**Small six-axis industrial arm**

**Who needs it, and why**
- Factories that load small parts into machines, in cells they run and repair themselves. Each hour of standstill is theirs to pay.
- A middle-priced product: it must earn its place, but accuracy and uptime sell it. We plan 400 a year.

**Work**
- Payload 3 kg, gripper included, with its centre of gravity up to 80 mm in front of the tool flange.
- Reach 560 mm, from shoulder axis to wrist centre.
- Waist swing at least ±150°.
- Top speed at least 280°/s on the first three axes and 400°/s on the others.
- Repeatability ±0.05 mm at full payload.

**Place**
- Floor, wall or ceiling; no more than 28 kg, so that two people can hang it.
- No more than 220 mm wide across shoulder and upper arm, to pass machine doors.
- Coolant splash and dust: IP65. Halls at 0 to 40 °C.

**Must fit**
- Tool flange: ISO 9409-1-31.5-4-M5.
- Stand: four 15 mm holes on a 156 mm square.
- Separate cabinet with six servo drives: 200 V, 1,200 W of motors in all, one cable to the arm.
- Four air lines (6 bar) and eight tool wires, available at the forearm. Nothing may hang outside to snag.

**Safety and upkeep**
- Every axis holds its load when power fails.
- If control fails, the waist must not turn on until it tears its cables.
- Joint positions survive a power cut, and a change of any battery.
- Motors and the wearing parts of the drives can be replaced with the arm on its stand.
- An arm taken off goes back to the same place.

**Maker**
- An ordinary robot builder with machining, sheet-metal work and assembly, and suppliers of castings, forgings, mouldings, extrusions, gears, electronics and standard drives.

## Design

**What gravity asks of each joint**

The worst case is the arm stretched level. The payload's centre is then 561 + 75 + 80 = 716 mm from the shoulder, so it asks 3 × 9.81 × 0.716 = 21 N m. I estimate the links at another 34 N m, which makes 55 N m at the shoulder, and about 23 N m at the elbow. On a wall the waist axis lies level and sees the same 55 N m, so waist and shoulder get the same size of reducer and motor.

Repeatability settles the kind of reducer. One arc minute of play at 716 mm is 0.21 mm, twice the whole ±0.05 mm band, and ordinary planetary gearheads have at least that. I take strain wave units, each with its own crossed roller output bearing.

**Keeping the cables inside**

Sixteen leads and tubes have to climb from the base. A waist motor under its reducer would block the middle, so it stands upright in a box behind the axis and drives a hollow reducer by belt. The harness rises through a sleeve of 25 mm bore and fills 47% of its area.

At shoulder and elbow I compare a one-sided joint with a fork. One-sided, the harness must pass the reducer's own centre, and the motor must move aside. In a fork, the reducer sits on one side, and a ball bearing on a hollow journal on the other carries the harness through. The shoulder motor can then sit on the reducer's axis, inside the upper arm's drum. It is 96 mm long. Behind the reducer and an 11 mm wall it ends 1 mm inside the 129 mm drum, and the harness passes beside its tail. The fork wins.

The same trick fails at the elbow. A coaxial 200 W motor is 103 mm long. Behind the reducer its 34 mm tail would end in the journal's 42 mm bore, which is the harness's way into the 117 mm housing. I put it across the upper arm, with a 1:1 belt. That also brings its 1.25 kg about 155 mm nearer the shoulder, which saves 1.9 N m there.

**No room for a motor in the wrist**

I would like the tool-turning motor directly behind its reducer. But a braked 50 W motor is 77 mm long. It would start at the reducer's back, 45 mm ahead of the bend axis, and end at least 32 mm behind the axis. Its 40 mm frame reaches 20 mm to each side and would cut into the bend reducer, which begins 12.5 mm from the centre. So both wrist motors lie across the forearm, with one belt down each side. The second belt turns a cross shaft and a pair of mitre gears. Their 0.08 mm of backlash at 10 mm radius, divided by 50, is 0.016 mm at 100 mm from the tool's axis. I accept that. The controller must also correct the last axis whenever the wrist bends.

**Drives against loads**

| Axis | Motor | Ratio | Rated torque | Static load |
|---|---|---|---|---|
| Waist | 400 W | 80 | 63 N m | 55 N m on a wall |
| Shoulder | 400 W | 80 | 63 N m | 55 N m |
| Elbow | 200 W | 80 | 29 N m | 23 N m |
| Roll | 100 W | 50 | 12 N m | about 5 N m, wrist bent square |
| Bend | 50 W | 80 | 5.4 N m | about 5 N m |
| Turn | 50 W | 50 | 3.7 N m | small with a centred load |

Peak torques are roughly two to three times the rated ones and serve acceleration. Belt ratios keep the motors within 6000 rpm. Roll is the tightest: 480°/s × 50 × 36/24 is exactly 6000 rpm. Each motor has a brake. The shoulder's holds about 2.5 × 80 = 200 N m, friction aside.

**Links that can be cast and closed**

The links are hollow, curved and full of bosses. Milling them from solid would turn most of the metal into chips, and steel dies for thirteen different castings don't pay at 400 arms a year; nor could steel cores be pulled from the closed rooms in several of the links. I choose sand-cast A356, aged to T6 where it carries load. That asks for 2° of draft, walls of about 4 mm and 2 mm of stock on milled faces.

Each large fork needs a removable side. The shoulder journal reaches 14.5 mm past the fork's inner face, so the finished drum can't enter a one-piece fork. The turret's cheek and the upper arm's side piece are each set by two dowels and held by four M5 screws. The reducers fix the joints endwise. The ball bearings opposite may slide 0.5 mm, so errors in width don't load them endwise.

The small pieces follow their shapes. Shafts are turned from C45. Rings and one cartridge that carry seal lips are 420 stainless, hardened and ground, because a lip would wear a groove in aluminium. Motor plates are laser cut, with slots that tension the belts. The journals' acetal liners have a bead that snaps into a recess, since a press fit alone would loosen with cold and creep.

Lip seals and the reducers' own seals close the joints. Nitrile gaskets, 0.6 mm in a 0.5 mm gap, lie under stiff covers. Thin plates, and covers with a thin tail, would bow between their screws over nitrile, so they stand on metal lands and squeeze soft foam.

**Stopping a runaway waist**

A 10 mm hardened pin under the turret meets a steel tongue at 170.7°. A rigid stop would pass the blow into the castings, so the tongue bends. Its root is 13 × 10 mm: 10 × 13²/4 = 422 mm³, which at a flow stress near 430 MPa yields at 180 N m. I estimate the runaway at 90 J, and 90/180 = 0.5 rad, or 29°. The channel leaves about 35°. But a failed control may drive on. Meanwhile the turret turns about 0.17 rad, which at 137 N m adds 23 J: 113/180 = 0.63 rad, or at least 36°. The bent bar slides out from behind after two screws.

**Building and repairing it**

Wrist, forearm, elbow and upper arm are built up in that order. The turret goes onto the base, then the arm into the turret, and the cheek closes it. Bearings are pressed onto the hollow input shafts on the bench, so no pressing force goes through their balls when links are joined. One of their seats, in the turret, is 0.01 mm tight. Warming the turret by 40 K opens it by 47 × 21.5×10⁻⁶ × 40 = 0.040 mm, and the bearing drops in.

The harness is threaded next, and the wrist motors go in after it, because the air and tool lines are joined through the motors' empty windows. The motors' plugs are then pushed on through windows over their tails. The leads of the shoulder and elbow motors part at sockets under the arm's cable cover, so both motors get their short leads on the bench. A lithium cell behind the base's side plate keeps the encoders' count, and a capacitor bridges its change.

**Check against the brief**

- Payload: met on static torque by these estimates; the duty cycle is to be tested. Bend has the least to spare: the load alone takes 3 × 9.81 × 0.155 = 4.6 of its 5.4 N m, and the wrist's own weight about 0.4 more.
- Reach: met, 260 + √(300² + 24²) = 561 mm.
- Waist swing: met, ±170°.
- Speed: met, at least 325°/s on the first three axes and 480°/s on the others.
- Repeatability: to be tested.
- Mass: estimated at 26 kg, of which the pieces are 25.2 kg and the harness, grease and paint the rest; to be weighed.
- Width: met, 200 mm over the shoulder covers.
- IP65 and 0 to 40 °C: to be tested. An M20 plug in the side plate gives a port for a leak test.
- Floor, wall or ceiling: met on torque, as the waist carries the wall case.
- Flange and foot: met, to the given patterns.
- Cabinet: met, six 200 V motors of 1,200 W in all, on one 52-pole connector.
- Air and tool wires: met, four ports and an eight-pole socket on the forearm, with all lines inside up to there. From there to the gripper the user's own lines run outside.
- Holding without power: met, a brake on every motor; the shoulder's is the tightest, with 200 N m against 55. On every axis but the shoulder it acts through a belt, so a broken belt frees that axis. The belts must therefore be proved against the motors' peak torque and the brakes' grip, and be changed after a fixed life; the manual must have the arm propped before anyone works under it.
- Waist overrun: the stop is there, but falls short if the motor drives on. It needs a stronger tongue, with the pin checked for the higher force, or a wider channel; its energy is to be tested.
- Positions kept: the cell covers a power cut; the time the capacitor gives is to be tested.
- Repair on the stand: missed for the waist. Its motor and belt come out through the bottom plate, so the arm must come off. Before release, the arm needs a riser between foot and stand, open behind and tall enough for the motor to come down and out with its pulley; how stiff the riser must be has to be worked out. The model doesn't have the riser yet. The waist and roll belts run round the harness, which must be drawn back before either belt can be changed. The shoulder motor also needs the harness drawn out, and both forks opened. The other four need only covers taken off and, for the roll motor, a cable tie cut. The waist's reducer is screwed from below, so it needs the riser too; for any reducer, the arm must be taken apart at its joint.
- Return to place: met, by two 6 mm dowel holes in the foot, if the stand has the pins.
- Cost: not costed; that must be done before release.

Other weak spots remain. Only the waist has a mechanical stop; the other axes rely on software. Shoulder and elbow must get stops too, or safety-rated limits in the cabinet. With the forearm rolled 25° to 80° off square, its corners come near the upper arm's crotch, and the controller must end the elbow's forward swing 2° early. The running gaps at shoulder and elbow are 1.5 mm, and I estimate that casting scatter and paint may use 1.27 mm of that, so the first castings need measuring.

design.py (build123d, millimetres) builds the pieces and their assembly, and ends with product, the parts list, where each made piece names the folder of its shop programs. Its other words: bodies: what moves as one, the first standing still; joins: how the copies of a body hold; joints: a tree, each at 0 in the pose drawn; couples: gears, screws, belts and cables; cables: drawn only; order: each copy with the way it comes from, and how far; show: about six seconds of the product at work; stands: false if it is held, hung or bolted down; mounted: what a wall, door or bench holds; yearly: how many are made in a year; spec: the ratings, loads, sizes and flows of such a product; turn: leaves its place by turning; drives: what moves each axis; tools: tool points with their payload. Part 1 of 5:

FILE: design.py
"""Six-axis industrial arm, 3 kg at 560 mm. The arm points along -y; its reducers lie on +x, its harness on -x."""
import math
from collections import namedtuple
from functools import cache

from build123d import *


def ring_of(d, count, start=0.0, about=(0, 0)):
    return tuple((about[0] + d / 2 * math.cos(math.radians(start + 360 * k / count)), about[1] + d / 2 * math.sin(math.radians(start + 360 * k / count))) for k in range(count))


def both(*points):
    return [(way * u, v) for u, v in points for way in (1, -1)]


def beside(about, points):
    return [(about[0] + u, about[1] + v) for u, v in points]


# ======== Sizes ========
# ---- Skeleton
SHOULDER_Z, ARM_L, ROLL_Z, FOREARM_L, FLANGE_L = 344, 260, 24, 300, 75
LEAN, DIP = 30, 10
WORLD = Location()
ARM = Pos(0, 0, SHOULDER_Z) * Rot(-LEAN, 0, 0)
ELBOW = ARM * Pos(0, 0, ARM_L) * Rot(LEAN + DIP, 0, 0)
FOREARM = ELBOW * Pos(0, 0, ROLL_Z)
WRIST = FOREARM * Pos(0, -FOREARM_L, 0)
CENTRE, SHOULDER_AT, ELBOW_AT, ROLL_AT, WRIST_AT = (0, 0), (0, SHOULDER_Z), (0, ARM_L), (0, ROLL_Z), (-FOREARM_L, 0)

# ---- Castings, gaskets and fits
WALL, COVER_WALL, RIM, STOCK, DRAFT, EDGE_R = 4, 3.5, 5, 2, 2, 2.5
GASKET_GAP, GASKET_T, PLATE_T, SLIP, TIGHT, LEAD_IN = 0.5, 0.6, 3, 0.04, 0.01, 0.5
FOAM_T, LAND_D, COVER_BOSS_R = 0.8, 6, 6.5  # thin plates and covers with a tail stand on metal lands at their screws, and squeeze soft foam between them
PITCH = {3: 0.5, 4: 0.7, 5: 0.8, 6: 1.0, 12: 1.0, 20: 1.5}  # M12 and M20 are fine threads
CLEAR = {3: 3.4, 4: 4.5, 5: 5.5, 6: 6.6}
HEAD = {3: (5.5, 2.5), 4: (7, 3), 5: (8.5, 4), 6: (10, 5)}  # ISO 4762: head and key
SUNK_HEAD, DOWEL_D, DOWEL_L = 6.72, 4, 12  # ISO 10642 M3, ISO 2338
BUTTON_HEAD, NUT = {3: (5.7, 1.65, 2), 4: (7.6, 2.2, 2.5), 5: (9.5, 2.75, 3)}, (7, 3.2)  # ISO 7380: head, height and key; ISO 4032 M4
MARK_W = 1.5  # the zero marks of an axis stand in line with the upper arm upright and the forearm and flange level
K_FACTOR = 0.38

# ---- Bought drives
# Short-frame servo motors with standard pilots and bolt circles, ordered with an oil seal and a keyed, end-tapped shaft that is cut to length
Motor = namedtuple("Motor", "frame corners flange stator brake cap pilot holes screw shaft reach key")
MOTOR_400 = Motor(80, 102, 8, 54, 26, 16, 70, ring_of(90, 4, 45), 5, 14, 30, 16)
MOTOR_200 = Motor(60, 79, 7, 58, 29, 16, 50, ring_of(70, 4, 45), 4, 11, 26, 16)
MOTOR_100 = Motor(40, 53, 5, 52, 27, 16, 30, ring_of(46, 2, 45), 4, 8, 18, 12)
MOTOR_50 = Motor(40, 53, 5, 37, 25, 15, 30, ring_of(45, 4, 45), 3, 8, 8.5, 5)
MOTOR_COLLAR, FLAT, SOCKET_PITCH, SOCKET_BACK, RUNNING, CUP_WALL = 3.2, 0.5, 12, 7, 0.25, 0.8  # the collar is the shaft's shoulder, off the flange
Keyed = namedtuple("Keyed", "key depth screw screw_l washer washer_t")  # DIN 6885 key and its depth in the shaft; the end screw and washer that draw a hub onto its shoulder
KEYED, KEY_BACK = {8: Keyed(2, 1.2, 3, 8, 10, 1), 11: Keyed(4, 2.5, 4, 10, 15, 1.2), 14: Keyed(5, 3, 5, 12, 20, 1.5)}, 0.1
# Axes 1 to 4: hat units with a full-length flexspline inside their crossed roller bearing, in the catalogue sizes of SHF-25 and SHF-17 or SHG-17 (2SH, 2SO)
Hat = namedtuple("Hat", "outer inner cup length ring screw outer_holes inner_holes")
WAIST_GEAR = SHOULDER_GEAR = Hat(110, 85, 62, 34, 22, 4, ring_of(102, 12), ring_of(77, 12, 15))
ELBOW_GEAR = ROLL_GEAR = Hat(80, 60, 44, 26.5, 19, 3, ring_of(74, 12, 15), ring_of(54, 16))
HAT_CAM, HAT_THREAD, HAT_SEALED = (1.5, 10), 10.5, 13  # the last: from the hat to the floor behind the bearing and seal of a hollow shaft
WAIST_SHAFT, ROLL_SHAFT, GENERATOR_SPACER = (35, 29, 35.3), (25, 19, 30.3), (18, 10)  # hollow inputs: outside, bore, tail; behind the wave generator of axis 2: outside, length
# Axes 5 and 6: flat units of size 14, with the torques of CSD-14 and SHD-14
Flat = namedtuple("Flat", "flange body output cup length front flange_at flange_t disc screw holes out_screw out_holes")
BEND_GEAR = Flat(70, 54, 48, 36, 18.5, 5, 5, 10, 9, 3, ring_of(63, 8, 22.5), 3, ring_of(41, 8, 22.5))
TURN_GEAR = Flat(72, 54, 46, 36, 18, 0, 0, 11, 8, 3, ring_of(65, 8, 22.5), 3, ring_of(23, 6))
B688, B6800, B6802, B6805, B6807, B6708, B6810, B6814 = (8, 16, 5), (10, 19, 5), (15, 24, 5), (25, 37, 7), (35, 47, 7), (40, 50, 6), (50, 65, 7), (70, 90, 10)
# The reducers fix axes 2 and 3 endwise, so the outer ring opposite floats: its play in the bore, and its room to the floor and to the seal, against a stack of 0.35 at worst
# The input shafts of axes 1, 3 and 4 get their bearings on the bench, pressed up to the shoulders. Their outer rings slide in with the same play, and the floors leave end play; only the one in the turret is tight
FLOAT_FIT, FLOAT = 0.02, 0.5
# Slim lip seals, as sold for robot joints; every lip runs on hardened steel. Those on the input shafts keep the gears' grease off the belts; axes 2, 5 and 6 have their reducers' own seals
WAIST_SEAL, DRUM_SEAL, ELBOW_SEAL, FORK_SEAL, ROLL_SEAL, BEND_SEAL = (110, 122, 5), (75, 90, 4), (80, 90, 5), (55, 65, 5), (80, 86, 4), (40, 50, 4)
WAIST_IN_SEAL, ELBOW_IN_SEAL, ROLL_IN_SEAL, WRIST_IN_SEAL = (35, 42, 4), (15, 21, 3), (25, 32, 4), (8, 12, 3)
MOTOR_O_RING, O_RING_GROOVE = (73, 2), (2.7, 1.5)  # under the flange of the shoulder's motor, squeezed 25%: bore and cord; width and depth
MITRE_TEETH, MITRE_FACE, MITRE_BACK, MITRE_HUB, MITRE_BACKLASH, MITRE_PIN, MITRE_PIN_AT = 20, 4, 20, 16, 0.08, (2.5, 14), 15.5  # module 1
END_PLAY, RETAINER = 0.3, (14, 1)  # of shafts between their bearings; bore and thickness of the disc that shuts in the shaft of axis 6
COLLAR, SHAFT_D, SHAFT_PLAY, GENERATOR_L = 10.5, B688[0], 0.02, 7.5
CONNECTOR_FLANGE, CONNECTOR_T, CONNECTOR_SHELLS, SOCKET_SCREWS = (57.15, 57.15), 3.2, (50.8, 48.4), both((22.225, 22.225), (22.225, -22.225))  # MS3102, shell 32
# Panel sockets of 3 mm pitch in two rows: poles and width; height, length, and what stands in front of the panel
POWER_SOCKET, ENCODER_SOCKET, SOCKET_BODY, SOCKET_DEPTH = (6, 10), (8, 13), (7.3, 17, 5), 10
FITTING_TAIL, CONNECTOR_TAIL, CELL, CELL_AT, BOARD_T = 14, 13, (14.4, 50.3), 8.3, 1.6

# ---- Stock HTD pulleys, bought finish-bored
# Along the shaft from the belt's track: its hub reaches back to the shaft's shoulder, and the end washer bears on its face. With no face it has a clamp hub
Pulley = namedtuple("Pulley", "pitch teeth width bore flanged hub face grams")
WAIST_PULLEY, WAIST_MOTOR_PULLEY = Pulley(5, 32, 12.5, WAIST_SHAFT[0], False, 0.8, None, 48), Pulley(5, 28, 12.5, MOTOR_400.shaft, True, 6.8, 20.5, 58)
ELBOW_PULLEY, ELBOW_MOTOR_PULLEY = Pulley(5, 24, 9.5, MOTOR_200.shaft, False, 0.8, 7.3, 25), Pulley(5, 24, 9.5, MOTOR_200.shaft, True, 16.3, 6.8, 33)
ROLL_PULLEY, ROLL_MOTOR_PULLEY = Pulley(3, 36, 6.5, ROLL_SHAFT[0], False, 0.8, None, 19), Pulley(3, 24, 6.5, MOTOR_100.shaft, True, 10.3, 4.8, 11)
WRIST_MOTOR_PULLEY = Pulley(3, 30, 6.5, MOTOR_50.shaft, True, 1, 4.8, 11)
BEND_PULLEY, CROSS_PULLEY = Pulley(3, 24, 6.5, SHAFT_D, False, 0.6, 4.8, 6), Pulley(3, 26, 6.5, SHAFT_D, False, 0.6, 4.8, 7)  # these keep the wrist's motors under 6000 rpm at top speed
HTD = {5: (0.57, 1.6, 2.16, 0.48, 1.6), 3: (0.38, 0.95, 1.28, 0.26, 1.1)}  # ISO 13050: pitch line over the tips; the groove's radius, depth and tip radius; belt back
PULLEY_RIM, GROOVE_FLARE, SHAFT_SHORT, ELBOW_KEY = 0.8, 8, 0.2, 7  # a shaft ends short of its hub's face
CLAMP_HUB, HUB_SCREW = (6.5, 6.5, 1), (3, 7)  # wall, length, and the lip that stops on the shaft's end; the screw's axis off the bore, and its seat off the slit

# ---- Base
FOOT, FOOT_T, FOOT_R, FOOT_HOLE, FOOT_HOLES = 184, 13, 8, 15, both((78, 78), (78, -78))
FOOT_DOWELS, FOOT_DOWEL = both((78, -52)), (6, 8)  # blind holes from below that put the robot back in its place
BASE_H, BASE_R_LOW, BASE_R_TOP = 160, 88, 82.5
BOX_H, BOX_LOW, BOX_TOP = 157, (57.5, 151), (54.5, 141)  # half width and reach of the rear box
PAD_X, PAD_BLEND, PAD_OUTLINE = -89, 3, [(-48, -12), (55, -12), (44, 149), (-46, 149)]
SIDE_PLATE = [(-44.5, 14), (51, 14), (43, 146), (-44.5, 146)]
SIDE_SCREWS, JACK_HOLES = [(38.5, 141.5), (-40, 141.5), (42.5, 80), (-40, 80), (46, 18.5), (-40, 18.5)], [(39, 132), (-40, 28)]
PLUG_AT, PLUG_HEAD = (-22, 110), (25, 6)
BOX_PAD, BOX_SCREW = ((10, 20), 2.5), (-45, 113)  # raised pad on the rear box, with the screw for an outside earth lead
SIDE_WINDOW, SIDE_BOSS_R, SIDE_T, LUG_X = [(-34, 24), (34, 24), (34, 136), (-34, 136)], 7.8, 4, -73
BOARD_AT, BOARD_SIZE, BOARD_SCREWS, HOLDER_Z, HOLDER_SCREWS = (0, 51), (64, 48), both((28, 20), (28, -20)), 89, both((30, 0))
EARTH_STUDS, TERMINAL_L, TERMINAL_T = both((28, 122)), 13, 0.8  # one for the supply's earth, one for the turret's lead
EARTH_BAR, EARTH_POSTS, EARTH_WAYS = (68, 8), both((30, -49)), [6.4 * (k - 3.5) for k in range(8)]  # gathers the motors' earth cores: length and side of the bar
BUNDLE_D, BRACKET_T, TONGUE, TIE_W = 24.6, 3, (12, 28), 3.6  # the harness in the waist, and what it is tied to
ENCODER_PLUGS, TRUNK_PLUG, CELL_PLUG = both((10, 16), (10, 8), (10, 0)), (0, -14), (-26, 4)  # on the board
PANEL_Y, PANEL_TOP, PANEL_AT, PANEL_SIZE, PANEL_WINDOW, PANEL_SCREWS = 151.5, 115, (0, 66), (84, 92), (64, 72), both((37.5, 41.5), (37.5, 0), (37.5, -41.5))
PANEL_T, PLUG_SOCKET_AT, SOCKET_CUT, AIR_INLETS = 5, (0, -9), 49, [(x, 26) for x in (-21, -7, 7, 21)]
HATCH_R, HATCH_BOX, HATCH_LAP, HATCH_FOAM = 72, (44, 135), 11, 4
HATCH_Z = 0.5  # the bottom plate lies above the face that the robot stands on
HATCH_SCREWS = [*ring_of(157, 8, 22.5)[3:], ring_of(157, 8, 22.5)[0], *both((50.5, 80), (46, 137.5)), (0, 141.5)]
DECK_Z, DECK_T, TOP_T, SEAL_BOSS = 142, 10, 17, (52, 129)
# The stop of axis 1: a hardened dog under the turret runs in a groove, and meets the padded tongue of a bar at 170.7 degrees
# A run-away at full speed and reach (90 J, a third of it in rotor, pulleys and wave generator) bends the tongue by 29 degrees at 180 N m, so the dog sees 8 kN and 620 MPa.
# The channel is as wide as the bar's foot and has room for 35 degrees (110 J); bent or new, the bar slides out and in from behind, with the turret in place
STOP_R, STOP_GROOVE, DOG, DOG_OUT, DOG_FIT = 71.5, (12, 12), (10, 40), 12, (0.01, 0.03)  # the m6 pin is over size, and its hole is cut with a stock undersize reamer
STOP_BAR, STOP_FOOT_Y, STOP_TONGUE = (44, 10), (100, 138), [(5, 67), (5, 78), (6.5, 96)]  # the foot's width and thickness; the tongue's half width along y
STOP_SCREWS, STOP_PAD, STOP_CHANNEL, CHANNEL_WALL = [(0, 108), (0, 128)], (9, 1.5), STOP_BAR[0] + 0.5, 6
WAIST_MOTOR_AT, WAIST_PLATE_Z, WAIST_POSTS, WAIST_BELT_Z = (0, 72.4), 110, both((47, 34), (28, 120)), 114  # belt 295-5M
MOTOR_PLATE_T, BELT_PLAY = 6, 1.5

# ---- Turret; rows: height, half width, half depth, and the corner where front and side meet
TURRET_Z, FORK_X, CHEEK_X, CHEEK_R, TURRET_SEAM = 161, 66, 87, 55, -43
TURRET_ROWS = [(159, 82, 82, 52, 63.4), (174, 82, 82, 53, 62.6), (190, 83, 79.5, 60, 57.5), (208, 84.5, 75, 70, 49.5), (227, 87, 69, 80, 40), (246, 90, 61, 88, 31.5),
               (264, 91, 53.5, 89, 31.5), (283, 91, 49.5, 89, 35.5), (302, 91, 51.5, 89, 42.5), (320, 91, 57, 89, 49.8), (333, 91, 61.2, 89, 53.7), (SHOULDER_Z, 91, 62.5, 89, 54.8)]
FLOOR = [(-100, 234), (-35, 246), (30, 239), (100, 216)]  # height of the fork's floor along y; its front edge is set 3 low, for the arm to clear it at 136 degrees
SHOULDER_COVER_X, SHOULDER_SEAT_X = 100, 93.5
COVER_CROWN = [(-60, 82.5, 95.3), (0, 88.6, 96.8), (60, 82.5, 95.3)]  # along y, the height of the cover at its chin and its waist: it runs out into the turret's side
SHOULDER_COVER_SCREWS = [(0, 393.5), *both((48, 356), (31, 289))]
CHEEK_SCREWS, CHEEK_SEAT_X = [(-52, 230), (54, 222), *both((61, 184))], -51
CHEEK_DOWELS = [(-58, 207), (59, 203)]
WAIST_SEAT_Z = DECK_Z + WAIST_GEAR.length
HUB_R, HUB_TOP, HUB_FLAT, SLEEVE_TOP, WAIST_SLEEVE = 60, 185, 44, 194, (28, 25, 90, 0.06)
HUB_GAP, HUB_SEAL = 5.5, (8.2, 5)  # between hub and cheek, and the foam that closes it
SHOULDER_OUT_X, HEADS_X, DRUM_BEARING_X, LINER_T = 77.5, 70.1, -80.5, 1.5
LINER_BEAD, BEAD_RECESS, LINER_PROUD = (0.3, 1.8), (1, 2), 0.5  # height and length of the bead that snaps into a journal; the recess for it, and from the liner's end; that end beyond the wall
# The room in which the harness swings between the bearing's boss and the shoulder cover, both milled and lined with a wear sheet: its circles, and its two floors
LOOP_ROOM, LOOP_BOSS_X, LOOP_COVER_X, WEAR_T, CABLE_WAY = [(*SHOULDER_AT, 42.5), (-8, 318, 22), (8, 318, 22)], -82.5, 95.7, 0.5, 80
CLAMP_SCREWS, CLAMP_BAR, PAD_T, CHEEK_CLAMP, ARM_CLAMP, CHEEK_STUD = both((21, 0)), (50, 8, 2), 2.5, (-83.9, (0, 260)), (-78.2, (18, 140)), (-24, 272)

# ---- Upper arm; the outline holds at the covers' seams, and grows toward the parting
DRUM_R, ELBOW_R, BOW_BACK, BOW_FRONT = 62, 53.5, 480, -182
FLANK_X, ARM_X, ARM_FORK_X, CROTCH_Z, CROTCH_H, ARM_SEAM = 64.5, 84, 60, 142, 53, -31
CROTCH_FALL = (46, 12, 45)  # from this y on, with this radius and slope, the crotch falls away for the forearm's backward swing at any roll
BELT_BOSS, BOSS_BLEND, ARM_COVER_X, ARM_SEAT_X = (28, 112, 50), 4, 97.5, 90.5
ARM_COVER_SCREWS = [(-17, 304.5), (-35, 230), (-14.5, 139), (28, 67.5), (71.5, 143), (49, 263)]
ARM_OUTER_SCREWS, ARM_OUTER_SEAT = [(-30, 57), (62.5, 55)], -50
ARM_INNER_SCREWS, ARM_INNER_SEAT, ARM_DOWELS = [(-11, 121), (67, 121)], -41, [(-18, 95), (71, 90)]
SHOULDER_WALL_X = SHOULDER_OUT_X - SHOULDER_GEAR.length
SHOULDER_WALL_T = 11  # the motor's screws end blind in it, and leave the reducer's seat whole
BOSS_FREE, BOSS_ROOT_R = (12, 123), 3  # between these angles from +y the reducer's boss stands free of the drum's walls; at each it runs into them with a round root
SHOULDER_MOTOR_X, JOURNAL_WALL, JOURNAL_STEP, ARM_STUD = SHOULDER_WALL_X - SHOULDER_WALL_T, 4, 0.2, (52, 200)
# The arm's clamp has an upright flange with the sockets of axes 2 and 3
SOCKET_SHEET, SOCKET_FLANGE, SOCKET_RISE = 1.2, (-20, 45, -9, 14.5), 9.2  # from the clamp's middle: the flange's two ends, its inner face and its height; the height of the sockets' middles
ARM_SOCKETS = {"shoulder encoder": (ENCODER_SOCKET, -10), "elbow encoder": (ENCODER_SOCKET, 7), "elbow power": (POWER_SOCKET, 22.5), "shoulder power": (POWER_SOCKET, 36.5)}
CABLE_WINDOW = [(-4, 76), (58, 76), (68, 96), (66, 112), (-10, 112)]  # from the drum to the room under the cable cover
ELBOW_OUT_X, FORK_BEARING_X, ELBOW_BELT_X, BELT_RELIEF = 46.5, -73, 83.5, (48, 95)  # the last is milled inside the belt cover
ELBOW_MOTOR_AT, ELBOW_PLATE_X, ELBOW_PLATE_SCREWS = (26, 104.7), 64, [(-38, 4), (38, 4), (-22, 39), (22, 39)]  # belt 435-5M
ELBOW_SEAT_X = ELBOW_OUT_X + ELBOW_GEAR.length
ELBOW_BEARINGS, ELBOW_SCREWS_X, ELBOW_BOSS_X, ELBOW_DECK_X = (41, 73.5), 78.5, 81.7, 37.5

# ---- Elbow housing; rows: y, half width, bottom, top, fullness above and below
ELBOW_X, ELBOW_DRUM_R, NOSE_Y = 58.5, 60, -62
ELBOW_ROWS = [(-64, 46, -22, 70, 2, 2), (-50, 46, -24, 70, 2, 2), (-32, 48, -39, 70, 2.1, 2.2), (-12, 50, -50, 69.5, 2.25, 2.5), (12, 50, -53, 66.5, 2.3, 2.8), (37, 48, -53, 61, 2.35, 3.1), (63, 44, -52, 53, 2.4, 3.3)]
ELBOW_PAD = (-60, -20, 16, 73)  # from y, to y, width, top
ELBOW_BACK, ELBOW_COVER_SEAT, ELBOW_COVER_SCREWS = 61, 66.5, [(0, 47), *both((37.5, 0), (27, -40))]
ELBOW_COVER_ROWS = [(59.5, 44.6, -52.2, 54.2, 2.4, 3.3), (73, 41.5, -51, 48.5, 2.4, 3.3), (86, 37, -49, 41, 2.4, 3.3), (99, 30, -45, 31, 2.4, 3.3)]
ROLL_WALL_Y, ROLL_WALL_T, ROLL_BELT_Y, ROLL_PLATE_Y = -39.5, 13, -23, -8
TIE_POST, TIE_POST_AT, ELBOW_TIE_Y, ELBOW_BUNDLE, ELBOW_STUD = (7, 40, 6), (27, 21), 30, (26, 12, 20), (53, (-34.5, 10))  # hexagon, length and thread; on the motor plate; x, z and diameter of the harness there
ROLL_MOTOR_AT, ROLL_POSTS, ROLL_PLATE_T = (0, ROLL_Z - 46.1), both((28, 0)), 5  # belt 183-3M
ROLL_SCREWS = beside(ROLL_AT, [ROLL_GEAR.inner_holes[k] for k in (0, 1, 2, 6, 7, 8, 10, 11, 13, 14)])

# ---- Forearm; rows: y, half width, half height, fullness, crown
ROOT_Y, FOREARM_X, WRIST_FORK_X, SLOT_Y = -62.5, 42, 31, -214
FOREARM_ROWS = [(-60.5, 46, 46, 2, 0), (-76, 46, 46, 2, 0), (-96, 47.5, 46, 2.35, 0.01), (-120, 50.3, 45.7, 3.8, 0.07), (-150, 52.6, 45.2, 7, 0.12), (-185, 53.4, 44.5, 9, 0.11),
                (-220, 53.5, 43.8, 10, 0.1), (-265, 53.5, 43.2, 10, 0.09), (-FOREARM_L, 53.5, 43, 10, 0.09)]
PORT_PAD, AIR_PORTS, TOOL_SOCKET_AT = (-203, -126, 20, 47.5), [(0, y) for y in (-142, -153, -164, -175)], (0, -189)
FOREARM_COVER_END, FOREARM_SEAT_X = -85, 47.5
FOREARM_COVER_SCREWS = [(-149, 35), (-149, -35), (-263, 35), (-263, -35), (-FOREARM_L - 35, 0)]
ROOT_SCREWS, ROOT_SEAT_X = [(-84, 31), (-84, -31)], 32
ROLL_SEAT_Y = ROLL_WALL_Y - ROLL_GEAR.length
ROOT_WALL_Y, ROLL_SLEEVE, ROLL_TONGUE = -84, (18.4, 17, 78, 0.045), 8
# Over each motor's tail a window lets the fingers at its plugs; the one on -x also reaches the tie in the root
PLUG_WINDOWS = {"+X": [(-209, 0), (-166, 0), (-166, 31), (-209, 31)], "-X": [(-164, -2), (-98, -2), (-98, 12), (-122, 22), (-138, 28), (-164, 28)]}
FOREARM_STUD = (-39, (-111, -10))
PULLEY_RELIEF_D, BEND_RELIEF_X, TURN_RELIEF_X = 34, 48.9, 50.9  # milled inside the covers
BEND_MOTOR_AT, BEND_PLATE_X, BEND_BELT_X = (-142.6, -6), 36, 40.2  # belt 396-3M
TURN_MOTOR_AT, TURN_PLATE_X, TURN_BELT_X = (-187.7, -6), -38, -42.2  # belt 309-3M
BELT_CHANNEL = (34, 1.2)  # in either cheek: its width, and its floor under the belt's track
WRIST_PLATE_SCREWS, MOTOR_WINDOW, WINDOW_AT, WEB = [(27.5, 0), *both((13, 27))], (88, 43), (-165, -6), 4.5
BEND_RANGE, CARTRIDGE_X, CARTRIDGE_T, CARTRIDGE_D, BEND_BEARINGS = 135, 34, 2, (50, 22), (22, 33.5)

# ---- Wrist, from its centre toward the flange
WRIST_R, WRIST_X, NECK_Y, NECK_CLEAR_R = 40.5, 30.3, -52, 42.5
CAST_CLEAR = 2  # between the wrist and whatever of the fork stays as cast
CROSS_PILOT, CROSS_X, CROSS_SCREWS, CROSS_SEAT_X, CROSS_OUTER_X = 24, -MITRE_BACK, ring_of(31, 4, 45), -37.3, -36
WRIST_BEARING_X, TURN_BEARINGS, MITRE_NOSE = -35, (-27, -38.8), 7.8
TURN_OUT_Y = NECK_Y - TURN_GEAR.flange_t
TOOL_DISC, TOOL_PILOT, TOOL_BORE, TOOL_SPIGOT = (54, 68), 40, (20, 6), (32, 3)  # ISO 9409-1-31.5-4-M5
TOOL_HOLES, TOOL_PIN, TOOL_SHOULDER, RING_SEAM = ring_of(31.5, 4, 45), (0, 15.75), (45, 0.8), 2.5  # the shoulder round the pilot; the seam behind the black ring's face


# ======== Sketch and solid helpers ========
WAYS = {"+X": (1, 0, 0), "-X": (-1, 0, 0), "+Y": (0, 1, 0), "-Y": (0, -1, 0), "+Z": (0, 0, 1), "-Z": (0, 0, -1)}
FAR = 420


def sheet_of(way, level):
    """The plane square to an axis, with the other two coordinates as its own."""
    return {"X": Plane.YZ.offset(level), "Y": Plane.XZ.offset(-level), "Z": Plane.XY.offset(level)}[way[-1]]


def spot(way, level, at=CENTRE):
    return sheet_of(way, level).from_local_coords(at)


def facing(way, level, at=CENTRE, turn=0):
    """A place whose z points that way."""
    return Location(Plane(spot(way, level, at), x_dir=sheet_of(way, 0).x_dir, z_dir=WAYS[way])) * Rot(0, 0, turn)


def sign(way):
    return 1 if way[0] == "+" else -1


def outline(circles, bridges, grow=0.0):
    """A closed run of tangent arcs, anticlockwise: circles (u, v, r), each joined to the next by an arc (negative: hollow; 0: straight)."""
    spans = []
    for (u1, v1, r1), (u2, v2, r2), big in zip(circles, circles[1:] + circles[:1], bridges):
        a, b = Vector(u1, v1), Vector(u2, v2)
        way, far = (b - a).normalized(), (b - a).length
        left = Vector(-way.Y, way.X)
        if big:
            along = ((big - r1) ** 2 - (big - r2) ** 2 + far**2) / (2 * far)
            hub = a + way * along + left * math.copysign(math.sqrt((big - r1) ** 2 - along**2), big)
            out1, out2 = (a - hub) / (big - r1), (b - hub) / (big - r2)
        else:
            out1 = out2 = way * ((r1 - r2) / far) - left * math.sqrt(1 - ((r1 - r2) / far) ** 2)
        spans.append((a + out1 * (r1 + grow), b + out2 * (r2 + grow), Vector(-out1.Y, out1.X), Vector(-out2.Y, out2.X), big))
    edges = []
    for (start, end, heading, leaving, big), after in zip(spans, spans[1:] + spans[:1]):
        edges += [Edge.make_tangent_arc(start, heading, end) if big else Edge.make_line(start, end), Edge.make_tangent_arc(end, leaving, after[0])]
    return Wire(edges)


def rounded(corners, r):
    """A polygon with round corners."""
    sharp = Face(Wire.make_polygon(corners))
    return sharp.fillet_2d(r, sharp.vertices()).outer_wire()


def oblong(size, r, at=CENTRE):
    return rounded(beside(at, [(size[0] / 2 * u, size[1] / 2 * v) for u, v in ((-1, -1), (1, -1), (1, 1), (-1, 1))]), r)


def circle(d, at=CENTRE):
    return Wire.make_circle(d / 2, Plane((*at, 0)))


def slot(a, b, d):
    return outline([(*a, d / 2), (*b, d / 2)], [0, 0])


def oval(a, low, high, above, below, crown=0.0):
    """A section between an ellipse (fullness 2) and a box, as its upper and lower edge; the crown lowers its shoulders."""
    edges = []
    for way, n in ((1, above), (-1, below)):
        points = []
        for k in range(25):
            t = math.pi * (k / 24 + 0.022 * min(n - 2, 4) / 4 * math.sin(math.pi * k / 6))
            r = (abs(math.cos(t)) ** n + abs(math.sin(t)) ** n) ** (-1 / n)
            u, v = r * math.cos(t), r * math.sin(t) * (0 < k < 24)
            points.append(Vector(way * a * u, (low + high) / 2 + way * (high - low) / 2 * v * (1 - crown * u * u)))
        pace = abs(points[1].Y - points[0].Y)
        edges.append(Edge.make_spline(points, [Vector(0, way * pace), Vector(0, -way * pace)], parameters=list(range(25)), scale=False))
    return Wire(edges)


def evenly(rows, count):
    """Rows at even steps, on curves that pass through the given ones and never overshoot them."""
    rates = [[(v - u) / (b[0] - a[0]) for u, v in zip(a, b)] for a, b in zip(rows, rows[1:])]
    slopes = [rates[0], *([2 * p * q / (p + q) if p * q > 0 else 0 for p, q in zip(a, b)] for a, b in zip(rates, rates[1:])), rates[-1]]
    out = []
    for i in range(count):
        s = rows[0][0] + (rows[-1][0] - rows[0][0]) * i / (count - 1)
        k = next(k for k in range(len(rates)) if (s - rows[k][0]) * (s - rows[k + 1][0]) <= 1e-6)
        h = rows[k + 1][0] - rows[k][0]
        t = (s - rows[k][0]) / h
        out.append([(1 + 2 * t) * (1 - t) ** 2 * a + t * (1 - t) ** 2 * h * p + t * t * (3 - 2 * t) * b + t * t * (t - 1) * h * q for a, b, p, q in zip(rows[k], rows[k + 1], slopes[k], slopes[k + 1])])
    return out


def prism(wire, axis, start, end):
    return Solid.extrude(sheet_of(axis, start) * (wire if isinstance(wire, Face) else Face(wire)), Vector(WAYS["+" + axis[-1]]) * (end - start))


def slab(shape, levels, axis="X"):
    """Outlines shape(grow) at the levels (place, grow), joined by straight draft."""
    return Solid.make_loft([sheet_of(axis, level) * shape(grow) for level, grow in levels], ruled=True)


def lathed(profile, axis="Z", at=CENTRE, round_at=None):
    """A profile of (radius, place along the axis), turned; round_at: {corner number: radius}."""
    points = [spot(axis, h, (at[0], at[1] - r)) for r, h in profile]
    half = Face(Wire.make_polygon(points))
    for k, r in (round_at or {}).items():
        half = half.fillet_2d(r, [half.vertices().sort_by_distance(points[k])[0]])
    return Solid.revolve(half, 360, Axis(spot(axis, 0, at), WAYS["+" + axis[-1]]))


def rod(r, axis, start, end, at=CENTRE):
    return Solid.make_cylinder(r, abs(end - start), Plane(spot(axis, min(start, end), at), z_dir=WAYS["+" + axis[-1]]))


def rods(r, axis, start, end, points):
    return [rod(r, axis, start, end, at) for at in points]


def block(x=(-FAR, FAR), y=(-FAR, FAR), z=(-FAR, FAR)):
    return Solid.make_box(abs(x[1] - x[0]), abs(y[1] - y[0]), abs(z[1] - z[0]), Plane((min(x), min(y), min(z))))


def hexagon(across):
    return Wire.make_polygon(ring_of(across / math.cos(math.pi / 6), 6))


def broken(profile, size=0.3):
    """A turned profile (anticlockwise) with its square outer corners chamfered."""
    out = []
    for before, here, after in zip(profile[-1:] + profile[:-1], profile, profile[1:] + profile[:1]):
        a, b = Vector(here) - Vector(before), Vector(after) - Vector(here)
        if here[0] > 0 and abs(a.dot(b)) < 1e-6 and a.cross(b).Z > 0 and min(a.length, b.length) > 2.4 * size:
            out += [tuple(Vector(here) - a.normalized() * size)[:2], tuple(Vector(here) + b.normalized() * size)[:2]]
        else:
            out.append(here)
    return out


def one(shape):
    return max(shape.solids(), key=lambda s: s.volume)


def meeting(skin, *shapes):
    """The edges of the skin along which these shapes meet."""
    shells = [one(shape).shell() for shape in shapes]
    return [e for e in skin.edges() if all(shell.distance_to(e @ t) < 0.01 for shell in shells for t in (0.25, 0.75))]


def lean(depth, degrees=DRAFT):
    return depth * math.tan(math.radians(degrees))


# ======== Machined features. Each cuts the piece in hand from one side (way), down to a level, and is listed for its program ========
FEATURES, SIDE_MILL = [], 80
POINT = math.tan(math.radians(20)) / 2  # a 140 degree drill's point, for each mm of diameter


def machined(kind, way, name, solids, **sizes):
    FEATURES.append(dict(kind=kind, way=way, name=name, **sizes))
    add(solids, mode=Mode.SUBTRACT, clean=False)


def face(way, name, level):
    machined("face", way, name, [prism(oblong((2 * FAR + 99, 2 * FAR + 99), 1), way, level, sign(way) * FAR)], level=level)


def pocket(way, name, wires, level):
    machined("pocket", way, name, [prism(wire, way, level, sign(way) * FAR) for wire in wires], wires=wires, level=level)


def flank(way, name, start, end, level):
    """An upright face, cut by a side mill that runs on the right of the line from start to end."""
    aside = (Vector(end) - Vector(start)).normalized().cross(Vector(0, 0, SIDE_MILL / 2))
    run = [tuple(Vector(p) + aside)[:2] for p in (start, end)]
    machined("flank", way, name, [prism(slot(*run, SIDE_MILL), way, level, sign(way) * FAR)], run=run, level=level)


def zero_mark(way, start, end, level):
    pocket(way, "zero mark", [slot(start, end, MARK_W)], level)


def bore(way, name, d, level, at=(CENTRE,), mouth=None):
    """With a mouth it is a seat, finished to size and given a lead-in there."""
    s = sign(way)
    edge = [(d / 2, level), (d / 2, s * FAR)] if mouth is None else [(d / 2, level), (d / 2, mouth - s * LEAD_IN), (d / 2 + LEAD_IN, mouth), (d / 2, mouth), (d / 2, s * FAR)]
    machined("bore", way, name, [lathed([(0, level), *edge, (0, s * FAR)], way, p) for p in at], d=d, level=level, at=at, mouth=mouth)


def undercut(way, name, d, level, width):
    """A recess behind a bore, from this level on, cut by a T-slot cutter that comes through the bore."""
    machined("undercut", way, name, [prism(circle(d), way, level, level - sign(way) * width)], d=d, level=level, width=width)


def groove(way, name, inner, outer, level, at=CENTRE, end=None):
    """A ring cut; with an end, what it leaves standing is a journal with a lead-in there."""
    s = sign(way)
    edge = [(inner / 2, s * FAR)] if end is None else [(inner / 2, end - s * LEAD_IN), (inner / 2 - LEAD_IN, end), (inner / 2 - LEAD_IN, s * FAR)]
    machined("groove", way, name, [lathed([(inner / 2, level), *edge, (outer / 2, s * FAR), (outer / 2, level)], way, at)], inner=inner, outer=outer, level=level, at=at, end=end)


def drilling(way, d, top, depth, wide=None, deep=0):
    s = sign(way)
    upper = [(wide / 2, top - s * deep), (wide / 2, top + s)] if wide else []
    return [(0, top - s * (depth + POINT * d)), (d / 2, top - s * depth), (d / 2, top - s * deep if wide else top + s), *upper, (0, top + s)]


def holes(way, name, d, at, top, depth):
    machined("drill", way, name, [lathed(drilling(way, d, top, depth), way, p) for p in at], d=d, at=at, top=top, depth=depth)


def tapped(way, name, m, at, top, depth):
    core, drilled = m - PITCH[m], depth + 2 * PITCH[m]
    machined("tap", way, name, [lathed(drilling(way, core, top, drilled, m, depth), way, p) for p in at], d=m, pitch=PITCH[m], at=at, top=top, depth=depth, drilled=drilled)


def reamed(way, name, d, at, top, depth):
    machined("ream", way, name, [lathed(drilling(way, round(d - 0.2, 1), top, depth + 1, d, depth), way, p) for p in at], d=d, at=at, top=top, depth=depth, drilled=depth + 1)


def dowel_seats(way, points, top):
    """A reamed hole for the first dowel, and for the second a slot that points at it."""
    (hole, other), depth = map(Vector, points), DOWEL_L / 2 + 1
    reamed(way, "dowel", DOWEL_D, points[:1], top, depth)
    pocket(way, "dowel slot", [slot(*(tuple(other + (hole - other).normalized() * play)[:2] for play in (-0.5, 0.5)), DOWEL_D + SLIP / 2)], top - sign(way) * depth)


def countersunk(way, name, at, top, depth):
    s, d = sign(way), CLEAR[3]
    cone = [(0, top - s * (depth + 1)), (d / 2, top - s * (depth + 1)), (d / 2, top - s * (SUNK_HEAD - d) / 2), (SUNK_HEAD / 2, top), (0, top)]
    machined("sink", way, name, [lathed(cone, way, p) for p in at], d=d, at=at, top=top, depth=depth + 1, wide=SUNK_HEAD)


def notches(way, name, points, inside, d, level):
    """Screw seats that run out at the nearest edge of the outline."""
    edge = [Vector(inside.closest_points(Vertex(*p, 0))[0]) - Vector(p) for p in points]
    pocket(way, name, [slot(p, tuple(Vector(p) + out.normalized() * 9)[:2], d) for p, out in zip(points, edge)], level)


def lands(points, rim, d):
    """Round each screw of a cover, and out past its nearest edge."""
    ways = [(Vector(rim.closest_points(Vertex(*p, 0))[0]) - Vector(p)).normalized() for p in points]
    return [Face(slot(p, tuple(Vector(p) + way * 60)[:2], d)) for p, way in zip(points, ways)]


def turned(profile, edge=0.3):
    """The turned body of a piece, about z, with its edges broken."""
    points = broken(profile, edge)
    FEATURES.append(dict(kind="turn", points=points))
    with BuildSketch(Plane.XZ) as half:
        Polygon(*points, align=None)
    revolve(half.sketch, Axis.Z)


def blank(outer, cutouts, thickness):
    """A flat blank on z = 0."""
    FEATURES.append(dict(kind="blank", outer=outer, cutouts=cutouts, thickness=thickness))
    extrude(Face(outer, cutouts), amount=thickness, dir=(0, 0, 1))


# ======== Base ========
def box_plan(half, reach, grow=0.0):
    return rounded([(-half - 14 - grow, 40), (half + 14 + grow, 40), (half + grow, 97), (half + grow, reach + grow), (-half - grow, reach + grow), (-half - grow, 97)], 5)


def hatch(grow=0.0):
    """The opening under the base."""
    half, reach = HATCH_BOX
    plan = (Face(circle(2 * (HATCH_R + grow))) + Face(oblong((2 * (half + grow), reach + grow), 8 + grow, (0, (reach + grow) / 2)))).face()
    return plan.fillet_2d(20 - grow, [v for v in plan.vertices() if 40 < v.Y < 80]).outer_wire()


def side_window():
    """It leaves a sealing face behind each land."""
    return (Face(rounded(SIDE_WINDOW, 6)) - [Face(circle(2 * SIDE_BOSS_R, p)) for p in SIDE_SCREWS]).face().outer_wire()


@cache
def base_outer():
    top, well = BASE_H + STOCK, WAIST_GEAR.outer / 2
    cone = lathed([(0, -STOCK), (BASE_R_LOW + 0.4, -STOCK), (BASE_R_TOP, top), (0, top)])
    pad = prism(rounded(PAD_OUTLINE, 5), "X", PAD_X - 6, -55) & prism(Wire.make_polygon([(PAD_X - 3.8, -STOCK), (-50, -STOCK), (-50, BASE_H), (PAD_X - 1.2, BASE_H)]), "Y", -70, 70)
    tower = one(cone + pad)
    with BuildPart() as outer:
        with BuildSketch(Plane.XY.offset(-STOCK)):
            RectangleRounded(FOOT + 0.5, FOOT + 0.5, FOOT_R)
        extrude(amount=FOOT_T + STOCK, taper=DRAFT)
        fillet(outer.edges().group_by(Axis.Z)[-1], 1.5)
        add(tower.fillet(PAD_BLEND, [e for e in meeting(tower, cone, pad) if e.center().Z > 0]))
        add(lathed([(0, 5), (BASE_R_LOW + 2.7, 5), (BASE_R_LOW + 2.7, FOOT_T - 0.3), (BASE_R_LOW - 0.4, FOOT_T + 2.5), (BASE_R_LOW - 1.5, FOOT_T + 14), (0, FOOT_T + 14)], round_at={3: 6}))
        box = Solid.make_loft([Plane.XY.offset(-STOCK) * box_plan(*BOX_LOW), Plane.XY.offset(BOX_H) * box_plan(*BOX_TOP)], ruled=True)
        add(box.fillet(3, box.edges().group_by(Axis.Z)[-1]))
        panel = rounded([(-46, -12), (46, -12), (43.5, PANEL_TOP), (-43.5, PANEL_TOP)], 5)
        add(prism(panel, "Y", 130, PANEL_Y + 6) & prism(Wire.make_polygon([(125, -STOCK), (PANEL_Y + 3.5, -STOCK), (PANEL_Y + 1.3, 120), (125, 120)]), "X", -60, 60))
        add(slab(lambda grow: oblong([size + 2 * grow for size in BOX_PAD[0]], 2 + grow, BOX_SCREW), [(BOX_H - 2, 0.3), (BOX_H + BOX_PAD[1] + 1.5, -0.2)], "Z"))
        add(slab(lambda grow: oblong((STOP_CHANNEL - 2 * STOCK + 2 * grow, 70 + 2 * grow), 4, (0, BOX_TOP[1] - 15)), [(BASE_H - STOP_GROOVE[1] + STOCK, 0), (top, lean(STOP_GROOVE[1]))], "Z"), mode=Mode.SUBTRACT)
        add(lathed([(0, DECK_Z + STOCK), (40, DECK_Z + STOCK), (40.5, DECK_Z + 9), (well - 1, DECK_Z + 9), (well, top + 1), (0, top + 1)]), mode=Mode.SUBTRACT)
    return one(outer.part)

@cache
def base_room():
    ledge, under, top, boss_r, boss = FOOT_T - 2, DECK_Z - DECK_T - STOCK, BASE_H - TOP_T, SEAL_BOSS[0] / 2 + 1, SEAL_BOSS[1] - STOCK
    with BuildPart() as room:
        add(lathed([(0, ledge), (BASE_R_LOW - WALL, ledge), (BASE_R_TOP - WALL + 0.5, top + 0.5), (0, top + 0.5)], round_at={1: 4, 2: 4}))
        add(Solid.make_loft([Plane.XY.offset(ledge) * box_plan(BOX_LOW[0], BOX_LOW[1] - 0.8, -WALL), Plane.XY.offset(BOX_H - WALL) * box_plan(*BOX_TOP, -WALL)], ruled=True))
        add(prism(oblong((75, 118), 7, (0, 80)), "X", PAD_X + 7, -60))
        add(prism(oblong(PANEL_WINDOW, 6, PANEL_AT), "Y", 130, PANEL_Y + 5))
        add(prism(hatch(), "Z", -STOCK - 1, ledge + 1))
        add(lathed([(0, boss), (boss_r, boss), (boss_r + 3, under), (48, under), (63, top - 3), (67, top), (BASE_R_TOP, top), (BASE_R_TOP, BASE_H), (0, BASE_H)]), mode=Mode.SUBTRACT)
        add(block((-STOP_CHANNEL / 2 - CHANNEL_WALL, STOP_CHANNEL / 2 + CHANNEL_WALL), (0, FAR), (top, BASE_H)), mode=Mode.SUBTRACT)
        add(rods(6, "Z", top - 12, BASE_H, STOP_SCREWS), mode=Mode.SUBTRACT)
        for x, y in WAIST_POSTS + EARTH_POSTS:
            add(prism(slot((x, y), (x * 1.5, y * 1.5) if y < 80 else (x, y + 25), 11), "Z", WAIST_PLATE_Z - STOCK, BASE_H), mode=Mode.SUBTRACT)
        for y, z in [*beside(BOARD_AT, BOARD_SCREWS), *beside((0, HOLDER_Z), HOLDER_SCREWS), *EARTH_STUDS]:
            add(prism(slot((y, z), (y * 1.7, z), 9 if (y, z) in EARTH_STUDS else 8), "X", PAD_X, LUG_X + 8), mode=Mode.SUBTRACT)
        add(rods(4.5, "X", PAD_X, PAD_X + 11, SIDE_SCREWS) + rods(4.5, "Y", PANEL_Y - 11, PANEL_Y, beside(PANEL_AT, PANEL_SCREWS)), mode=Mode.SUBTRACT)
        add(prism(side_window(), "X", PAD_X - 5, LUG_X))
        add(rods(4.5, "Z", ledge - 1, ledge + 3, HATCH_SCREWS) + [rod(5.5, "Z", BOX_H - 10, BOX_H, BOX_SCREW)], mode=Mode.SUBTRACT)
    return one(room.part)


def make_base():
    gear, seat, floor = WAIST_GEAR, DECK_Z + 4, BASE_H - STOP_GROOVE[1]
    with BuildPart() as base:
        add(base_outer())
        add(base_room(), mode=Mode.SUBTRACT)
        face("-Z", "foot", 0)
        pocket("-Z", "bottom plate recess", [hatch(HATCH_LAP)], HATCH_Z + PLATE_T)
        pocket("-Z", "gasket seat", [hatch(HATCH_FOAM + 0.2)], HATCH_Z + PLATE_T + GASKET_GAP)
        bore("-Z", "seal boss", SEAL_BOSS[0] + 8, SEAL_BOSS[1])
        groove("-Z", "screw seats under the deck", SEAL_BOSS[0], 88, DECK_Z - DECK_T)
        bore("-Z", "motor plate posts", 26, WAIST_PLATE_Z, WAIST_POSTS[2:])
        pocket("-Z", "front posts", [slot((x, y), (x * 1.09, y * 1.09), 20) for x, y in WAIST_POSTS[:2] + EARTH_POSTS], WAIST_PLATE_Z)
        flank("-Z", "connector panel seat", (80, PANEL_Y), (-80, PANEL_Y), PANEL_TOP + 0.5)
        flank("-Z", "locating edge", (0.4 - FOOT / 2, FOOT / 2 + 20), (0.4 - FOOT / 2, -FOOT / 2 - 20), FOOT_T + 0.5)
        holes("-Z", "floor bolt holes", FOOT_HOLE, FOOT_HOLES, 0, FOOT_T + 1)
        reamed("-Z", "locating holes", FOOT_DOWEL[0], FOOT_DOWELS, 0, FOOT_DOWEL[1])
        tapped("-Z", "bottom plate screws", 3, HATCH_SCREWS, HATCH_Z + PLATE_T, 6.5)
        tapped("-Z", "motor plate screws", 5, WAIST_POSTS, WAIST_PLATE_Z, 11.5)
        tapped("-Z", "earth bar screws", 4, EARTH_POSTS, WAIST_PLATE_Z, 9.5)
        face("+Z", "top", BASE_H)
        bore("+Z", "earth pad", 26, BOX_H + BOX_PAD[1], [BOX_SCREW])
        groove("+Z", "stop groove", 2 * STOP_R - STOP_GROOVE[0], 2 * STOP_R + STOP_GROOVE[0], floor)
        pocket("+Z", "stop bar channel", [oblong((STOP_CHANNEL, 90), 5.2, (0, STOP_R + 40))], floor)
        bore("+Z", "room for the output ring", gear.outer + 3, DECK_Z + 7)
        bore("+Z", "seal seat", WAIST_SEAL[1], BASE_H - WAIST_SEAL[2] - 0.5, mouth=BASE_H)
        bore("+Z", "pilot mouth", gear.inner + 4, seat)
        bore("+Z", "shaft hole", WAIST_SHAFT[0] + 3, SEAL_BOSS[1] - 1)
        bore("+Z", "reducer pilot", gear.inner, DECK_Z, mouth=seat)
        bore("+Z", "bearing seat", B6807[1] + FLOAT_FIT, DECK_Z - 7.5 - END_PLAY, mouth=DECK_Z)
        bore("+Z", "input seal seat", WAIST_IN_SEAL[1], DECK_Z - 7.7 - END_PLAY - WAIST_IN_SEAL[2], mouth=DECK_Z - 7.5 - END_PLAY)
        holes("+Z", "reducer screws", CLEAR[4], gear.inner_holes, DECK_Z, DECK_T + 1)
        tapped("+Z", "stop bar screws", 5, STOP_SCREWS, floor, 11.5)
        tapped("+Z", "earth screw", 4, [BOX_SCREW], BOX_H + BOX_PAD[1], 7.5)
        flank("+Z", "side plate seat", (PAD_X, 90), (PAD_X, -90), FOOT_T + 0.3)
        zero_mark("+Z", (0.15 - BASE_R_TOP, 0), (-BASE_R_TOP - 2, 0), BASE_H - 4)
        tapped("-X", "side plate screws", 3, SIDE_SCREWS, PAD_X, 7)
        tapped("-X", "board and holder screws", 3, [*beside(BOARD_AT, BOARD_SCREWS), *beside((0, HOLDER_Z), HOLDER_SCREWS)], LUG_X, 9)
        tapped("-X", "earth studs", 4, EARTH_STUDS, LUG_X, 9.5)
        tapped("+Y", "panel screws", 3, beside(PANEL_AT, PANEL_SCREWS), PANEL_Y, 6.5)
    return one(base.part)


# ======== Turret ========
def turret_section(z, a, b, cx, cy):
    corners = [(cx, -cy), (cx, cy), (-cx, cy), (-cx, -cy)]
    return Wire([Edge.make_three_point_arc((*p, z), (*m, z), (*q, z)) for p, m, q in zip(corners, [(a, 0), (0, b), (-a, 0), (0, -b)], corners[1:] + corners[:1])])


def turret_fork(grow=0.0):
    x = FORK_X + grow
    return Solid.make_loft([sheet_of("Y", y) * rounded([(-x, z - grow), (x, z - grow), (x, 450), (-x, 450)], 15 + grow) for y, z in FLOOR])


@cache
def turret_skin():
    body = Solid.make_loft([turret_section(*row) for row in TURRET_ROWS])
    half = Face(turret_section(*TURRET_ROWS[-1])) & block(y=(0, 100))
    skin = one(body + Solid.revolve(half.face(), 180, Axis((0, 0, SHOULDER_Z), (1, 0, 0))) - turret_fork())
    walls = turret_fork().shell()
    rim = [e for e in skin.edges() if all(walls.distance_to(e @ t) < 0.01 for t in (0.2, 0.8)) and ((e @ 0).Y * (e @ 1).Y > 0 or e.center().Z > SHOULDER_Z)]
    return skin.fillet(EDGE_R, rim)


def teardrop(grow=0.0):
    return outline([(*SHOULDER_AT, CHEEK_R), (0, 238, 31.5)], [-180, -180], grow)


def chin(grow=0.0):
    """What trims the teardrop at its lower end."""
    return outline([(-29, 255, 8), (29, 255, 8), (62, 330, 8), (62, 410, 8), (-62, 410, 8), (-62, 330, 8)], [66, 0, 0, 0, 0, 0], grow)


def cheek_rim(grow=0.0):
    return (Face(teardrop(grow)) & Face(chin(grow))).face().outer_wire()


def cheek_plan(inset):
    """The shoulder cover's outline, set in and led round its screws."""
    return (Face(cheek_rim(-inset)) - [Face(circle(2 * COVER_BOSS_R, p)) for p in SHOULDER_COVER_SCREWS]).face()


def loop_room(grow=0.0):
    return outline(LOOP_ROOM, [0, 0, 0], grow)


@cache
def turret_hollow():
    """The room under the fork, through both castings."""
    rows = [(z, a - WALL - 0.3, b - WALL, cx - 0.8 * WALL, cy - 0.85 * WALL) for z, a, b, cx, cy in TURRET_ROWS[:8]]
    room = Solid.make_loft([turret_section(*row) for row in rows]) & block((WALL - CHEEK_X, CHEEK_X - WALL), z=(TURRET_Z + WALL + 0.5, 262))
    return one(room - turret_fork(WALL))


@cache
def turret_outer():
    hub = rod(HUB_R, "Z", TURRET_Z - STOCK, HUB_TOP)
    return one((turret_skin() & block((TURRET_SEAM - STOCK, CHEEK_X + STOCK))) + hub)


@cache
def turret_room():
    with BuildPart() as room:
        add(turret_hollow() & block((TURRET_SEAM - STOCK - 0.3, FAR)))
        add(prism(cheek_plan(RIM), "X", FORK_X + WALL, CHEEK_X + STOCK + 1) - rod(SHOULDER_GEAR.outer / 2 + WALL + 1, "X", FORK_X, FAR, SHOULDER_AT) - block(z=(0, 254)))
        add(lathed([(0, 150), (HUB_R + 0.4, 150), (HUB_R + 0.4, HUB_TOP + 0.4), (32, HUB_TOP + 0.4), (26, SLEEVE_TOP), (0, SLEEVE_TOP)]), mode=Mode.SUBTRACT)
        add(rods(7, "X", TURRET_SEAM - 5, TURRET_SEAM + 18, CHEEK_SCREWS) + rods(5.5, "X", TURRET_SEAM - 5, TURRET_SEAM + 11, CHEEK_DOWELS), mode=Mode.SUBTRACT)
        add(prism(slot((0, 6 - STOP_R), (0, -STOP_R - 9), 2 * DOG[0]), "Z", TURRET_Z, TURRET_Z + DOG[1] - DOG_OUT + 7), mode=Mode.SUBTRACT)
    steps = ((WAIST_GEAR.outer, WAIST_SEAT_Z - STOCK), (WAIST_IN_SEAL[1], WAIST_SEAT_Z + HAT_SEALED - STOCK), (WAIST_SLEEVE[0], SLEEVE_TOP + 1))
    recess = Solid.fuse(*(rod(d / 2 - STOCK, "Z", TURRET_Z - STOCK - 1, top) for d, top in steps))
    return [*room.solids(), recess, rod(SHOULDER_GEAR.inner / 2 - STOCK, "X", FORK_X - 1, SHOULDER_OUT_X - STOCK, SHOULDER_AT)]


def shoulder_cover_seat(way):
    """The seat ends at the cover's chin; the turret's side stands proud below it."""
    pocket(way, "cover seat", [chin(0.3)], sign(way) * CHEEK_X)
    tapped(way, "cover screws", 4, SHOULDER_COVER_SCREWS, sign(way) * CHEEK_X, 6.7)


def make_turret():
    gear, out = WAIST_GEAR, SHOULDER_GEAR
    with BuildPart() as turret:
        add(turret_outer())
        add(turret_room(), mode=Mode.SUBTRACT)
        face("-Z", "underside", TURRET_Z)
        bore("-Z", "reducer pilot", gear.outer, WAIST_SEAT_Z, mouth=TURRET_Z)
        bore("-Z", "bearing seat", B6807[1] - TIGHT, WAIST_SEAT_Z + 8, mouth=WAIST_SEAT_Z)
        bore("-Z", "input seal seat", WAIST_IN_SEAL[1], WAIST_SEAT_Z + HAT_SEALED, mouth=WAIST_SEAT_Z + 8)
        bore("-Z", "sleeve seat", WAIST_SLEEVE[0], SLEEVE_TOP + 1, mouth=WAIST_SEAT_Z + HAT_SEALED)
        tapped("-Z", "reducer screws", 4, gear.outer_holes, WAIST_SEAT_Z, 11)
        reamed("-Z", "stop dog", DOG[0] - DOG_FIT[1], [(0, -STOP_R)], TURRET_Z, DOG[1] - DOG_OUT)
        around_hub = rounded([(-100, 140), (-HUB_FLAT, 140), (-HUB_FLAT, HUB_TOP + 1), (HUB_FLAT, HUB_TOP + 1), (HUB_FLAT, 140), (100, 140), (100, 270), (-100, 270)], 8)
        pocket("-X", "seam", [around_hub], TURRET_SEAM)
        bore("-X", "room for the reducer's screw heads", out.outer + 0.6, HEADS_X, [SHOULDER_AT])
        bore("-X", "output pilot", out.inner, SHOULDER_OUT_X, [SHOULDER_AT], mouth=HEADS_X)
        tapped("-X", "cheek screws", 5, CHEEK_SCREWS, TURRET_SEAM, 13.5)
        reamed("-X", "dowels", DOWEL_D, CHEEK_DOWELS, TURRET_SEAM, DOWEL_L / 2)
        shoulder_cover_seat("+X")
        holes("+X", "output screws", CLEAR[out.screw], beside(SHOULDER_AT, out.inner_holes), CHEEK_X, CHEEK_X - SHOULDER_OUT_X + 1)
        zero_mark("-Y", (FORK_X + 4, SHOULDER_Z), (FORK_X + 10, SHOULDER_Z), -56.8)
    return one(turret.part)


@cache
def cheek_outer():
    return one(turret_skin() & block((-CHEEK_X - STOCK, TURRET_SEAM + STOCK)))


@cache
def cheek_room():
    (post_x, clamp), seat = CHEEK_CLAMP, B6814[1] / 2
    with BuildPart() as room:
        add(turret_hollow() & block((-FAR, TURRET_SEAM + STOCK + 0.3)))
        boss = lathed([(0, -FORK_X), (seat + 6, -FORK_X), (seat + 6, DRUM_BEARING_X + 3), (seat + 1.5, DRUM_BEARING_X - 3), (0, DRUM_BEARING_X - 3)], "X", SHOULDER_AT)
        add(prism(cheek_plan(RIM), "X", -FORK_X - WALL - 0.2, -CHEEK_X - STOCK - 1) - boss)
        add(rod(HUB_R + 1.5, "Z", TURRET_Z - STOCK - 1, HUB_TOP + 2) & block((-FAR, TURRET_SEAM + STOCK + 0.3)))
        add(rod(CABLE_WAY / 2 - STOCK, "X", 1 - FORK_X, -CHEEK_X, SHOULDER_AT))
        add(rods(4.5, "X", -FORK_X, post_x - STOCK, [*beside(clamp, CLAMP_SCREWS), CHEEK_STUD]), mode=Mode.SUBTRACT)
        add(rods(9, "X", -FAR, TURRET_SEAM + 5, CHEEK_SCREWS) + rods(5.5, "X", -FAR, TURRET_SEAM + 5, CHEEK_DOWELS), mode=Mode.SUBTRACT)
    return one(room.part)


def make_turret_cheek():
    post_x, clamp = CHEEK_CLAMP
    with BuildPart() as cheek:
        add(cheek_outer())
        add(cheek_room(), mode=Mode.SUBTRACT)
        face("+X", "seam", TURRET_SEAM)
        pocket("+X", "room for the turret's hub", [oblong((94, 60), 5, (0, HUB_TOP - 27))], TURRET_SEAM - STOCK - 1)
        bore("+X", "cable way", CABLE_WAY, DRUM_BEARING_X - 4, [SHOULDER_AT])
        bore("+X", "bearing seat", B6814[1] + FLOAT_FIT, DRUM_BEARING_X - FLOAT, [SHOULDER_AT], mouth=-FORK_X)
        holes("+X", "cheek screws", CLEAR[5], CHEEK_SCREWS, TURRET_SEAM, TURRET_SEAM - CHEEK_SEAT_X + 1)
        dowel_seats("+X", CHEEK_DOWELS, TURRET_SEAM)
        shoulder_cover_seat("-X")
        pocket("-X", "screw seats", [slot((y, z), (y * 1.2, z), 12) for y, z in CHEEK_SCREWS], CHEEK_SEAT_X)
        pocket("-X", "seat of the wear sheet", [loop_room()], LOOP_BOSS_X)
        bore("-X", "clamp posts", 10, post_x, beside(clamp, CLAMP_SCREWS))
        tapped("-X", "clamp screws", 3, beside(clamp, CLAMP_SCREWS), post_x, 7)
        bore("-X", "earth post", 10, post_x, [CHEEK_STUD])
        tapped("-X", "earth stud", 4, [CHEEK_STUD], post_x, 8.5)
        zero_mark("-X", (0, TURRET_Z - 3), (0, TURRET_Z + 5), -81.4)
        face("-Z", "underside", TURRET_Z)
        bore("-Z", "seat for the hub seal", 2 * (HUB_R + HUB_GAP), TURRET_Z + HUB_SEAL[1] + 1.5)
    return one(cheek.part)


def bosses(points, axis, low, high, r):
    """Drafted screw bosses in a cover, widest under its crown."""
    return [lathed([(0, low), (r, low), (r + lean(abs(high - low), 3), high), (0, high)], axis, p) for p in points]


@cache
def shoulder_cover_body(wall=0.0):
    """The teardrop cover, or with a wall the room inside it."""
    low, top, inset = CHEEK_X + GASKET_GAP - STOCK - bool(wall), SHOULDER_COVER_X - wall, RIM * bool(wall)
    body = slab(teardrop, [(low, 0.2 - inset), (top, -1.2 - inset)])
    body = body.fillet(8 - inset, body.edges().group_by(Axis.X)[-1])
    slopes = []
    for y, chin_x, waist_x in COVER_CROWN:
        corners = [(top + 0.3, 338), (110, 338), (110, 233), (chin_x - wall, 233)]
        slopes.append(sheet_of("Y", y) * Wire([Edge.make_three_point_arc(corners[-1], (waist_x - wall, 283), corners[0]), *Wire.make_polygon(corners, close=False).edges()]))
    return one((body & slab(chin, [(low - 1, 0.1 - inset), (top + 1, -0.9 - inset)])) - Solid.make_loft(slopes))


@cache
def shoulder_cover_room():
    room = shoulder_cover_body(COVER_WALL) & block((0, LOOP_COVER_X - 0.7), z=(CHEEK_CLAMP[1][1] - 6, FAR))
    return one(room - bosses(SHOULDER_COVER_SCREWS, "X", CHEEK_X - 4, SHOULDER_COVER_X, COVER_BOSS_R))


def shoulder_lands(more=0.0):
    return lands(SHOULDER_COVER_SCREWS, teardrop(), LAND_D + 0.5 + more)


def make_shoulder_cover():
    with BuildPart() as cover:
        add(shoulder_cover_body())
        add(shoulder_cover_room(), mode=Mode.SUBTRACT)
        face("-X", "lands", CHEEK_X)
        pocket("-X", "sealing face", [(Face(oblong((160, 210), 20, (0, 320))) - shoulder_lands()).face().outer_wire()], CHEEK_X + GASKET_GAP)
        pocket("-X", "room for the harness", [loop_room()], LOOP_COVER_X)
        notches("+X", "screw seats", SHOULDER_COVER_SCREWS, teardrop(), 10, SHOULDER_SEAT_X)
        holes("+X", "screw holes", CLEAR[4], SHOULDER_COVER_SCREWS, SHOULDER_SEAT_X, SHOULDER_SEAT_X - CHEEK_X + 1)
    return one(cover.part)


# ======== Upper arm ========
def arm_outline(grow=0.0):
    return outline([(*CENTRE, DRUM_R), (*ELBOW_AT, ELBOW_R)], [BOW_BACK, BOW_FRONT], grow)


def belt_outline(grow=0.0):
    return outline([BELT_BOSS, (*ELBOW_AT, ELBOW_R)], [BOW_BACK, BOW_FRONT], grow)
